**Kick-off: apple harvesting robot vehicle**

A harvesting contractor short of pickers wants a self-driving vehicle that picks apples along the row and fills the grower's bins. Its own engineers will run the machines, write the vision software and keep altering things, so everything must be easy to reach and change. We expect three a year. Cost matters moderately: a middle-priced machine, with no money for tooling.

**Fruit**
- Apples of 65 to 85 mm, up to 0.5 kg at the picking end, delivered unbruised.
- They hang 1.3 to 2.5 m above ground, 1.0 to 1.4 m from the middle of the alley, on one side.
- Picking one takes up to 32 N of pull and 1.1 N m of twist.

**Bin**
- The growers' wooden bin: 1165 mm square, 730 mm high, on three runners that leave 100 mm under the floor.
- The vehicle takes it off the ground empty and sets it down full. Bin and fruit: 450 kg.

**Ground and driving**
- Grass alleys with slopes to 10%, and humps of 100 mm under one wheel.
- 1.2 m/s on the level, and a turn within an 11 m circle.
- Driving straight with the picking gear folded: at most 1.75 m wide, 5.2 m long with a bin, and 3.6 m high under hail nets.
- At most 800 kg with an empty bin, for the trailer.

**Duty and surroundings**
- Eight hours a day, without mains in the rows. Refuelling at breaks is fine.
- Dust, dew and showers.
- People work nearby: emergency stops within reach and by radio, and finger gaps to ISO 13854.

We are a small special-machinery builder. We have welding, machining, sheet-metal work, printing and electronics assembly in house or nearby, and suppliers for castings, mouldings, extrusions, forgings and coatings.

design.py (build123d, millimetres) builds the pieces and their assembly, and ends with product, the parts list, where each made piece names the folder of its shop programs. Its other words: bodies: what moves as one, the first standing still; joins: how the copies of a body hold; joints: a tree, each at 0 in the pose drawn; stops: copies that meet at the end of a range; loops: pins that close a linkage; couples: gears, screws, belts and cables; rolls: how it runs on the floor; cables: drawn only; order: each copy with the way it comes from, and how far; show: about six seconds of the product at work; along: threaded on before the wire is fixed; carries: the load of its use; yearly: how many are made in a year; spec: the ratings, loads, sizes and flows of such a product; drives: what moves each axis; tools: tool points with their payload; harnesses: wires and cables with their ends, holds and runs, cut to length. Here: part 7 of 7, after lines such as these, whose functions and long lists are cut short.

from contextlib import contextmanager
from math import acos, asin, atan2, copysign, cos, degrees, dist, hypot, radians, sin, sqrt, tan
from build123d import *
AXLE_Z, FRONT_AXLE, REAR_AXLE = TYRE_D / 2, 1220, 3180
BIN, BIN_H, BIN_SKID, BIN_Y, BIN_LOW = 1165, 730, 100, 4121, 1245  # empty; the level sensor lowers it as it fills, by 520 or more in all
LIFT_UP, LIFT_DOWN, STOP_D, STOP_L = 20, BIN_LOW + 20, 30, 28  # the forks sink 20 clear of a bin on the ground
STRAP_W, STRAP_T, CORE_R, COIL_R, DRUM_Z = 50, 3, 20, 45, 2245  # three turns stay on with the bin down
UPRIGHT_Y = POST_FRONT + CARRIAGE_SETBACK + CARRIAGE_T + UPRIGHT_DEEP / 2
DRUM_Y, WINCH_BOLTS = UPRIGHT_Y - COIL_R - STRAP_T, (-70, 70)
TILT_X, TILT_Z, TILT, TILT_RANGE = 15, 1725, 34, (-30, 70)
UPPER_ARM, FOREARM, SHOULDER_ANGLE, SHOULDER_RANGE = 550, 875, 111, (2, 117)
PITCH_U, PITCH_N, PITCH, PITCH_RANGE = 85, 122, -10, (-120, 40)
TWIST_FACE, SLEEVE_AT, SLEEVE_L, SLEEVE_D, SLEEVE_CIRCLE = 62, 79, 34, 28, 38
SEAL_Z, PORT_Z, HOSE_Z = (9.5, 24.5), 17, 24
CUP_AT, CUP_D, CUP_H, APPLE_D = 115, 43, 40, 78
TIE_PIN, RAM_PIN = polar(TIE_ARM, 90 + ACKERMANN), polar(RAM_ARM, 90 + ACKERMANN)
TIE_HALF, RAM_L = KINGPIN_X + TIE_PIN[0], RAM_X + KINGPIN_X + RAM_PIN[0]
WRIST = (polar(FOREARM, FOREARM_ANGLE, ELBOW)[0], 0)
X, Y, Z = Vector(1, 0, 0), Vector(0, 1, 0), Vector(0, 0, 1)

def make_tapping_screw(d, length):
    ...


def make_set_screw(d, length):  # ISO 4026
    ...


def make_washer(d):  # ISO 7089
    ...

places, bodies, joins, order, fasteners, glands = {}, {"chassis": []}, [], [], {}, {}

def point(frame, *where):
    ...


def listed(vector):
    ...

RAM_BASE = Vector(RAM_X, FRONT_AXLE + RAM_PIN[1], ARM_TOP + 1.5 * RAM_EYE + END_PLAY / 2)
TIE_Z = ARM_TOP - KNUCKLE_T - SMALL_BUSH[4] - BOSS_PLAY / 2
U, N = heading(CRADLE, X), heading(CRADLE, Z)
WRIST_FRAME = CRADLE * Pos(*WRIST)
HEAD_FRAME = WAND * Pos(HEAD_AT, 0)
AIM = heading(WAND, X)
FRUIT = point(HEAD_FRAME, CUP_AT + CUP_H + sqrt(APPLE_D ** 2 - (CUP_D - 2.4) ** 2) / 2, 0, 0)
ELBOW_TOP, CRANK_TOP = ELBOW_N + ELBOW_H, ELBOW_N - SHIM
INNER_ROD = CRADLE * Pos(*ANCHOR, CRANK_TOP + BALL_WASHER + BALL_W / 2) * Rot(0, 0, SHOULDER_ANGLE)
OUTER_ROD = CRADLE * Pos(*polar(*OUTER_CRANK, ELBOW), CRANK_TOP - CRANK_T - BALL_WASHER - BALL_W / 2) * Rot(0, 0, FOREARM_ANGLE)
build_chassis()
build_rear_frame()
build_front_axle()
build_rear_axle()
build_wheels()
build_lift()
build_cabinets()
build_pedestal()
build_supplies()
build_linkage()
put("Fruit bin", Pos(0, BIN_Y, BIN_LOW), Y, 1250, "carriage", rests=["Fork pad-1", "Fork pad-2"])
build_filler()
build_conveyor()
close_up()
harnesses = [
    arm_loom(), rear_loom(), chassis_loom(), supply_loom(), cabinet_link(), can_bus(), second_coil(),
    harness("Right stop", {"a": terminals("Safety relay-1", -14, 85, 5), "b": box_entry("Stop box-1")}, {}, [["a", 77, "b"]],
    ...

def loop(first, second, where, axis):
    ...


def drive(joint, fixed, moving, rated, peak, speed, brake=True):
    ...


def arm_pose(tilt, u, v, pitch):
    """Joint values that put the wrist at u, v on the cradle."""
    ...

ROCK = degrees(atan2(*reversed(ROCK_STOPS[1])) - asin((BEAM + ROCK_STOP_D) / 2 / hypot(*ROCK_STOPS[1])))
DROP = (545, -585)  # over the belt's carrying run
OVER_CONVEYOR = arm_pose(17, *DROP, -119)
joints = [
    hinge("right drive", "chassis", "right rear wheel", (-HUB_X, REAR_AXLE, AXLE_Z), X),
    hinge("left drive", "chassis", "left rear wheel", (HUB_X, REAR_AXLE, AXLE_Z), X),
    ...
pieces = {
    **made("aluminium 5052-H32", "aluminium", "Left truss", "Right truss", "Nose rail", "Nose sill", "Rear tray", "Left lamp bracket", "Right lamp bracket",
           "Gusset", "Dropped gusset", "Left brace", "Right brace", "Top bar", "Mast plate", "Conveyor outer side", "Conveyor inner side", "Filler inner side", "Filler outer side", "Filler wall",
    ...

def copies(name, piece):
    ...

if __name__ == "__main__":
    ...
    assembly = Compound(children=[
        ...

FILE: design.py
        *copies("Set screw M6x20", make_set_screw(6, 20)),  # Set screw M6x20
        *copies("Tapping screw 2.9x9.5", make_tapping_screw(2.9, 9.5)),  # Tapping screw 2.9x9.5
        *copies("Tapping screw 2.9x13", make_tapping_screw(2.9, 13)),  # Tapping screw 2.9x13
        *copies("Tapping screw 3.5x9.5", make_tapping_screw(3.5, 9.5)),  # Tapping screw 3.5x9.5
        *copies("Tapping screw 3.5x13", make_tapping_screw(3.5, 13)),  # Tapping screw 3.5x13
        *copies("Washer M10", make_washer(10)),  # Washer M10
        *copies("Washer M12", make_washer(12)),  # Washer M12
        *copies("Washer M14", make_washer(14)),  # Washer M14
        *copies("Washer M16", make_washer(16)),  # Washer M16
    ])

product = {
    "name": "Apple harvesting robot vehicle",
    "yearly": 3,
    "pieces": pieces,
    "bodies": bodies,
    "joins": joins,
    "joints": joints,
    "loops": [
        loop("rear forearm", "front forearm", point(WRIST_FRAME, 0, 0, CRANK_TOP), N),
        loop("inner rod", "bell crank", point(INNER_ROD, UPPER_ARM, 0, 0), N),
        loop("outer rod", "wrist", point(OUTER_ROD, FOREARM, 0, 0), N),
        loop("ram rod", "right knuckle", RAM_BASE - X * RAM_L, Z),
        loop("tie rod", "left knuckle", (TIE_HALF, FRONT_AXLE + TIE_PIN[1], TIE_Z), Z),
    ],
    "stops": [
        {"joint": "axle rock", "at": round(-ROCK, 4), "between": ["Axle beam-1", "Rock stop-2"]},
        {"joint": "axle rock", "at": round(ROCK, 4), "between": ["Axle beam-1", "Rock stop-1"]},
        {"joint": "bin lift", "at": -LIFT_DOWN, "between": ["Lift roller-1", "Lift stop-1"]},
        {"joint": "bin lift", "at": LIFT_UP, "between": ["Lift roller-2", "Lift stop-2"]},
    ],
    "couples": [
        {"follows": "conveyor idler", "drive": "conveyor", "between": ["Idler roller-2", "Drive roller-2"], "belt": "Conveyor belt-1"},
        {"follows": "filler idler", "drive": "filler", "between": ["Idler roller-1", "Drive roller-1"], "belt": "Filler belt-1"},
        # The strap winds on itself, so the drum turns faster as it empties; the ratio is that of the full coil
        {"follows": "winch", "drive": "bin lift", "ratio": degrees(1 / (COIL_R + STRAP_T)), "cable": True},
    ],
    "rolls": {"along": [0, -1, 0], "wheels": [["right front wheel", "Tyre-1"], ["left front wheel", "Tyre-2"], ["right drive", "Tyre-3"], ["left drive", "Tyre-4"]]},
    "drives": [
        drive("right drive", "Wheel gearbox-1", "Gearbox sleeve-1", 200, 500, 245),
        drive("left drive", "Wheel gearbox-2", "Gearbox sleeve-2", 200, 500, 245),
        drive("steering", "Steering ram-1", "Steering rod-1", 4000, 6000, 60),
        drive("tilt", "Servo gearhead-1", "Servo shaft-1", 73, 150, 90),
        drive("front shoulder", "Servo gearhead-2", "Servo shaft-2", 73, 150, 180),
        drive("rear shoulder", "Servo gearhead-3", "Servo shaft-3", 73, 150, 180),
        drive("wrist pitch", "Pitch actuator-1", "Pitch output-1", 8, 24, 180),
        drive("cup twist", "Twist motor-1", "Twist shaft-1", 1.2, 2, 360, False),
        drive("bin lift", "Winch-1", "Winch drum-1", 7000, 9000, 30),
        drive("conveyor", "Belt motor-2", "Belt motor shaft-2", 5, 10, 360, False),
        drive("filler", "Belt motor-1", "Belt motor shaft-1", 5, 10, 360, False),
        drive("spreader", "Spreader motor-1", "Spreader shaft-1", 5, 10, 36, False),
    ],
    "tools": [{"on": "Suction cup-1", "at": listed(FRUIT), "payload_kg": 0.5}, {"on": "Fork-1", "at": [0, BIN_Y, BIN_LOW + BIN_SKID], "payload_kg": 450}],
    "carries": [{"on": ["Fork pad-1", "Fork pad-2"], "newtons": 3900}],  # the fruit of a full bin
    "cables": [{"d": STRAP_T, "finish": "#f58a2a plastic", "through": [["drum", [0, DRUM_Y, DRUM_Z], [0, 1, 0]], ["carriage", [0, UPRIGHT_Y, DRUM_Z - 20], [0, 0, -1]]]}],
    "harnesses": harnesses,
    "order": order,
    "show": [
        {"move": {"roll": 400, "steering": 25, "bin lift": -40}, "seconds": 1.4},
        {"move": {**arm_pose(42, 1150, 100, -25), "steering": 0}, "seconds": 1.3},
        {"move": {"cup twist": 270}, "seconds": 0.8},
        {"move": arm_pose(36, 600, 0, -30), "seconds": 0.8},
        {"move": {**OVER_CONVEYOR, "cup twist": 0}, "seconds": 1.2},
        {"move": arm_pose(11, *DROP, -119), "seconds": 0.5},
        {"move": {**OVER_CONVEYOR, "conveyor": 360, "filler": 360, "spreader": 36, "bin lift": -70}, "seconds": 1, "steady": True},
        {"move": {**arm_pose(TILT, *WRIST, PITCH), "conveyor": 720, "filler": 720, "spreader": 72}, "seconds": 1.2},
    ],
    "spec": {"grams": 605000, "size": [1535, 4700, 3245], "volts": 48,
             "loads": [{"on": "Spindle-1", "newtons": 32, "way": listed(AIM), "at": listed(point(HEAD_FRAME, CUP_AT, 0, 0))}, {"joint": "cup twist", "newton_metres": 1.1},
                       {"joint": "steering", "newtons": 4000}],
             "flows": [{"of": "air", "bar": 0.75, "bore": 2, "in": listed(point(HEAD_FRAME, CUP_AT + 10, 0, 0)), "out": listed(point(HEAD_FRAME, SLEEVE_AT + PORT_Z - 11, 0, HOSE_Z))}]},
}
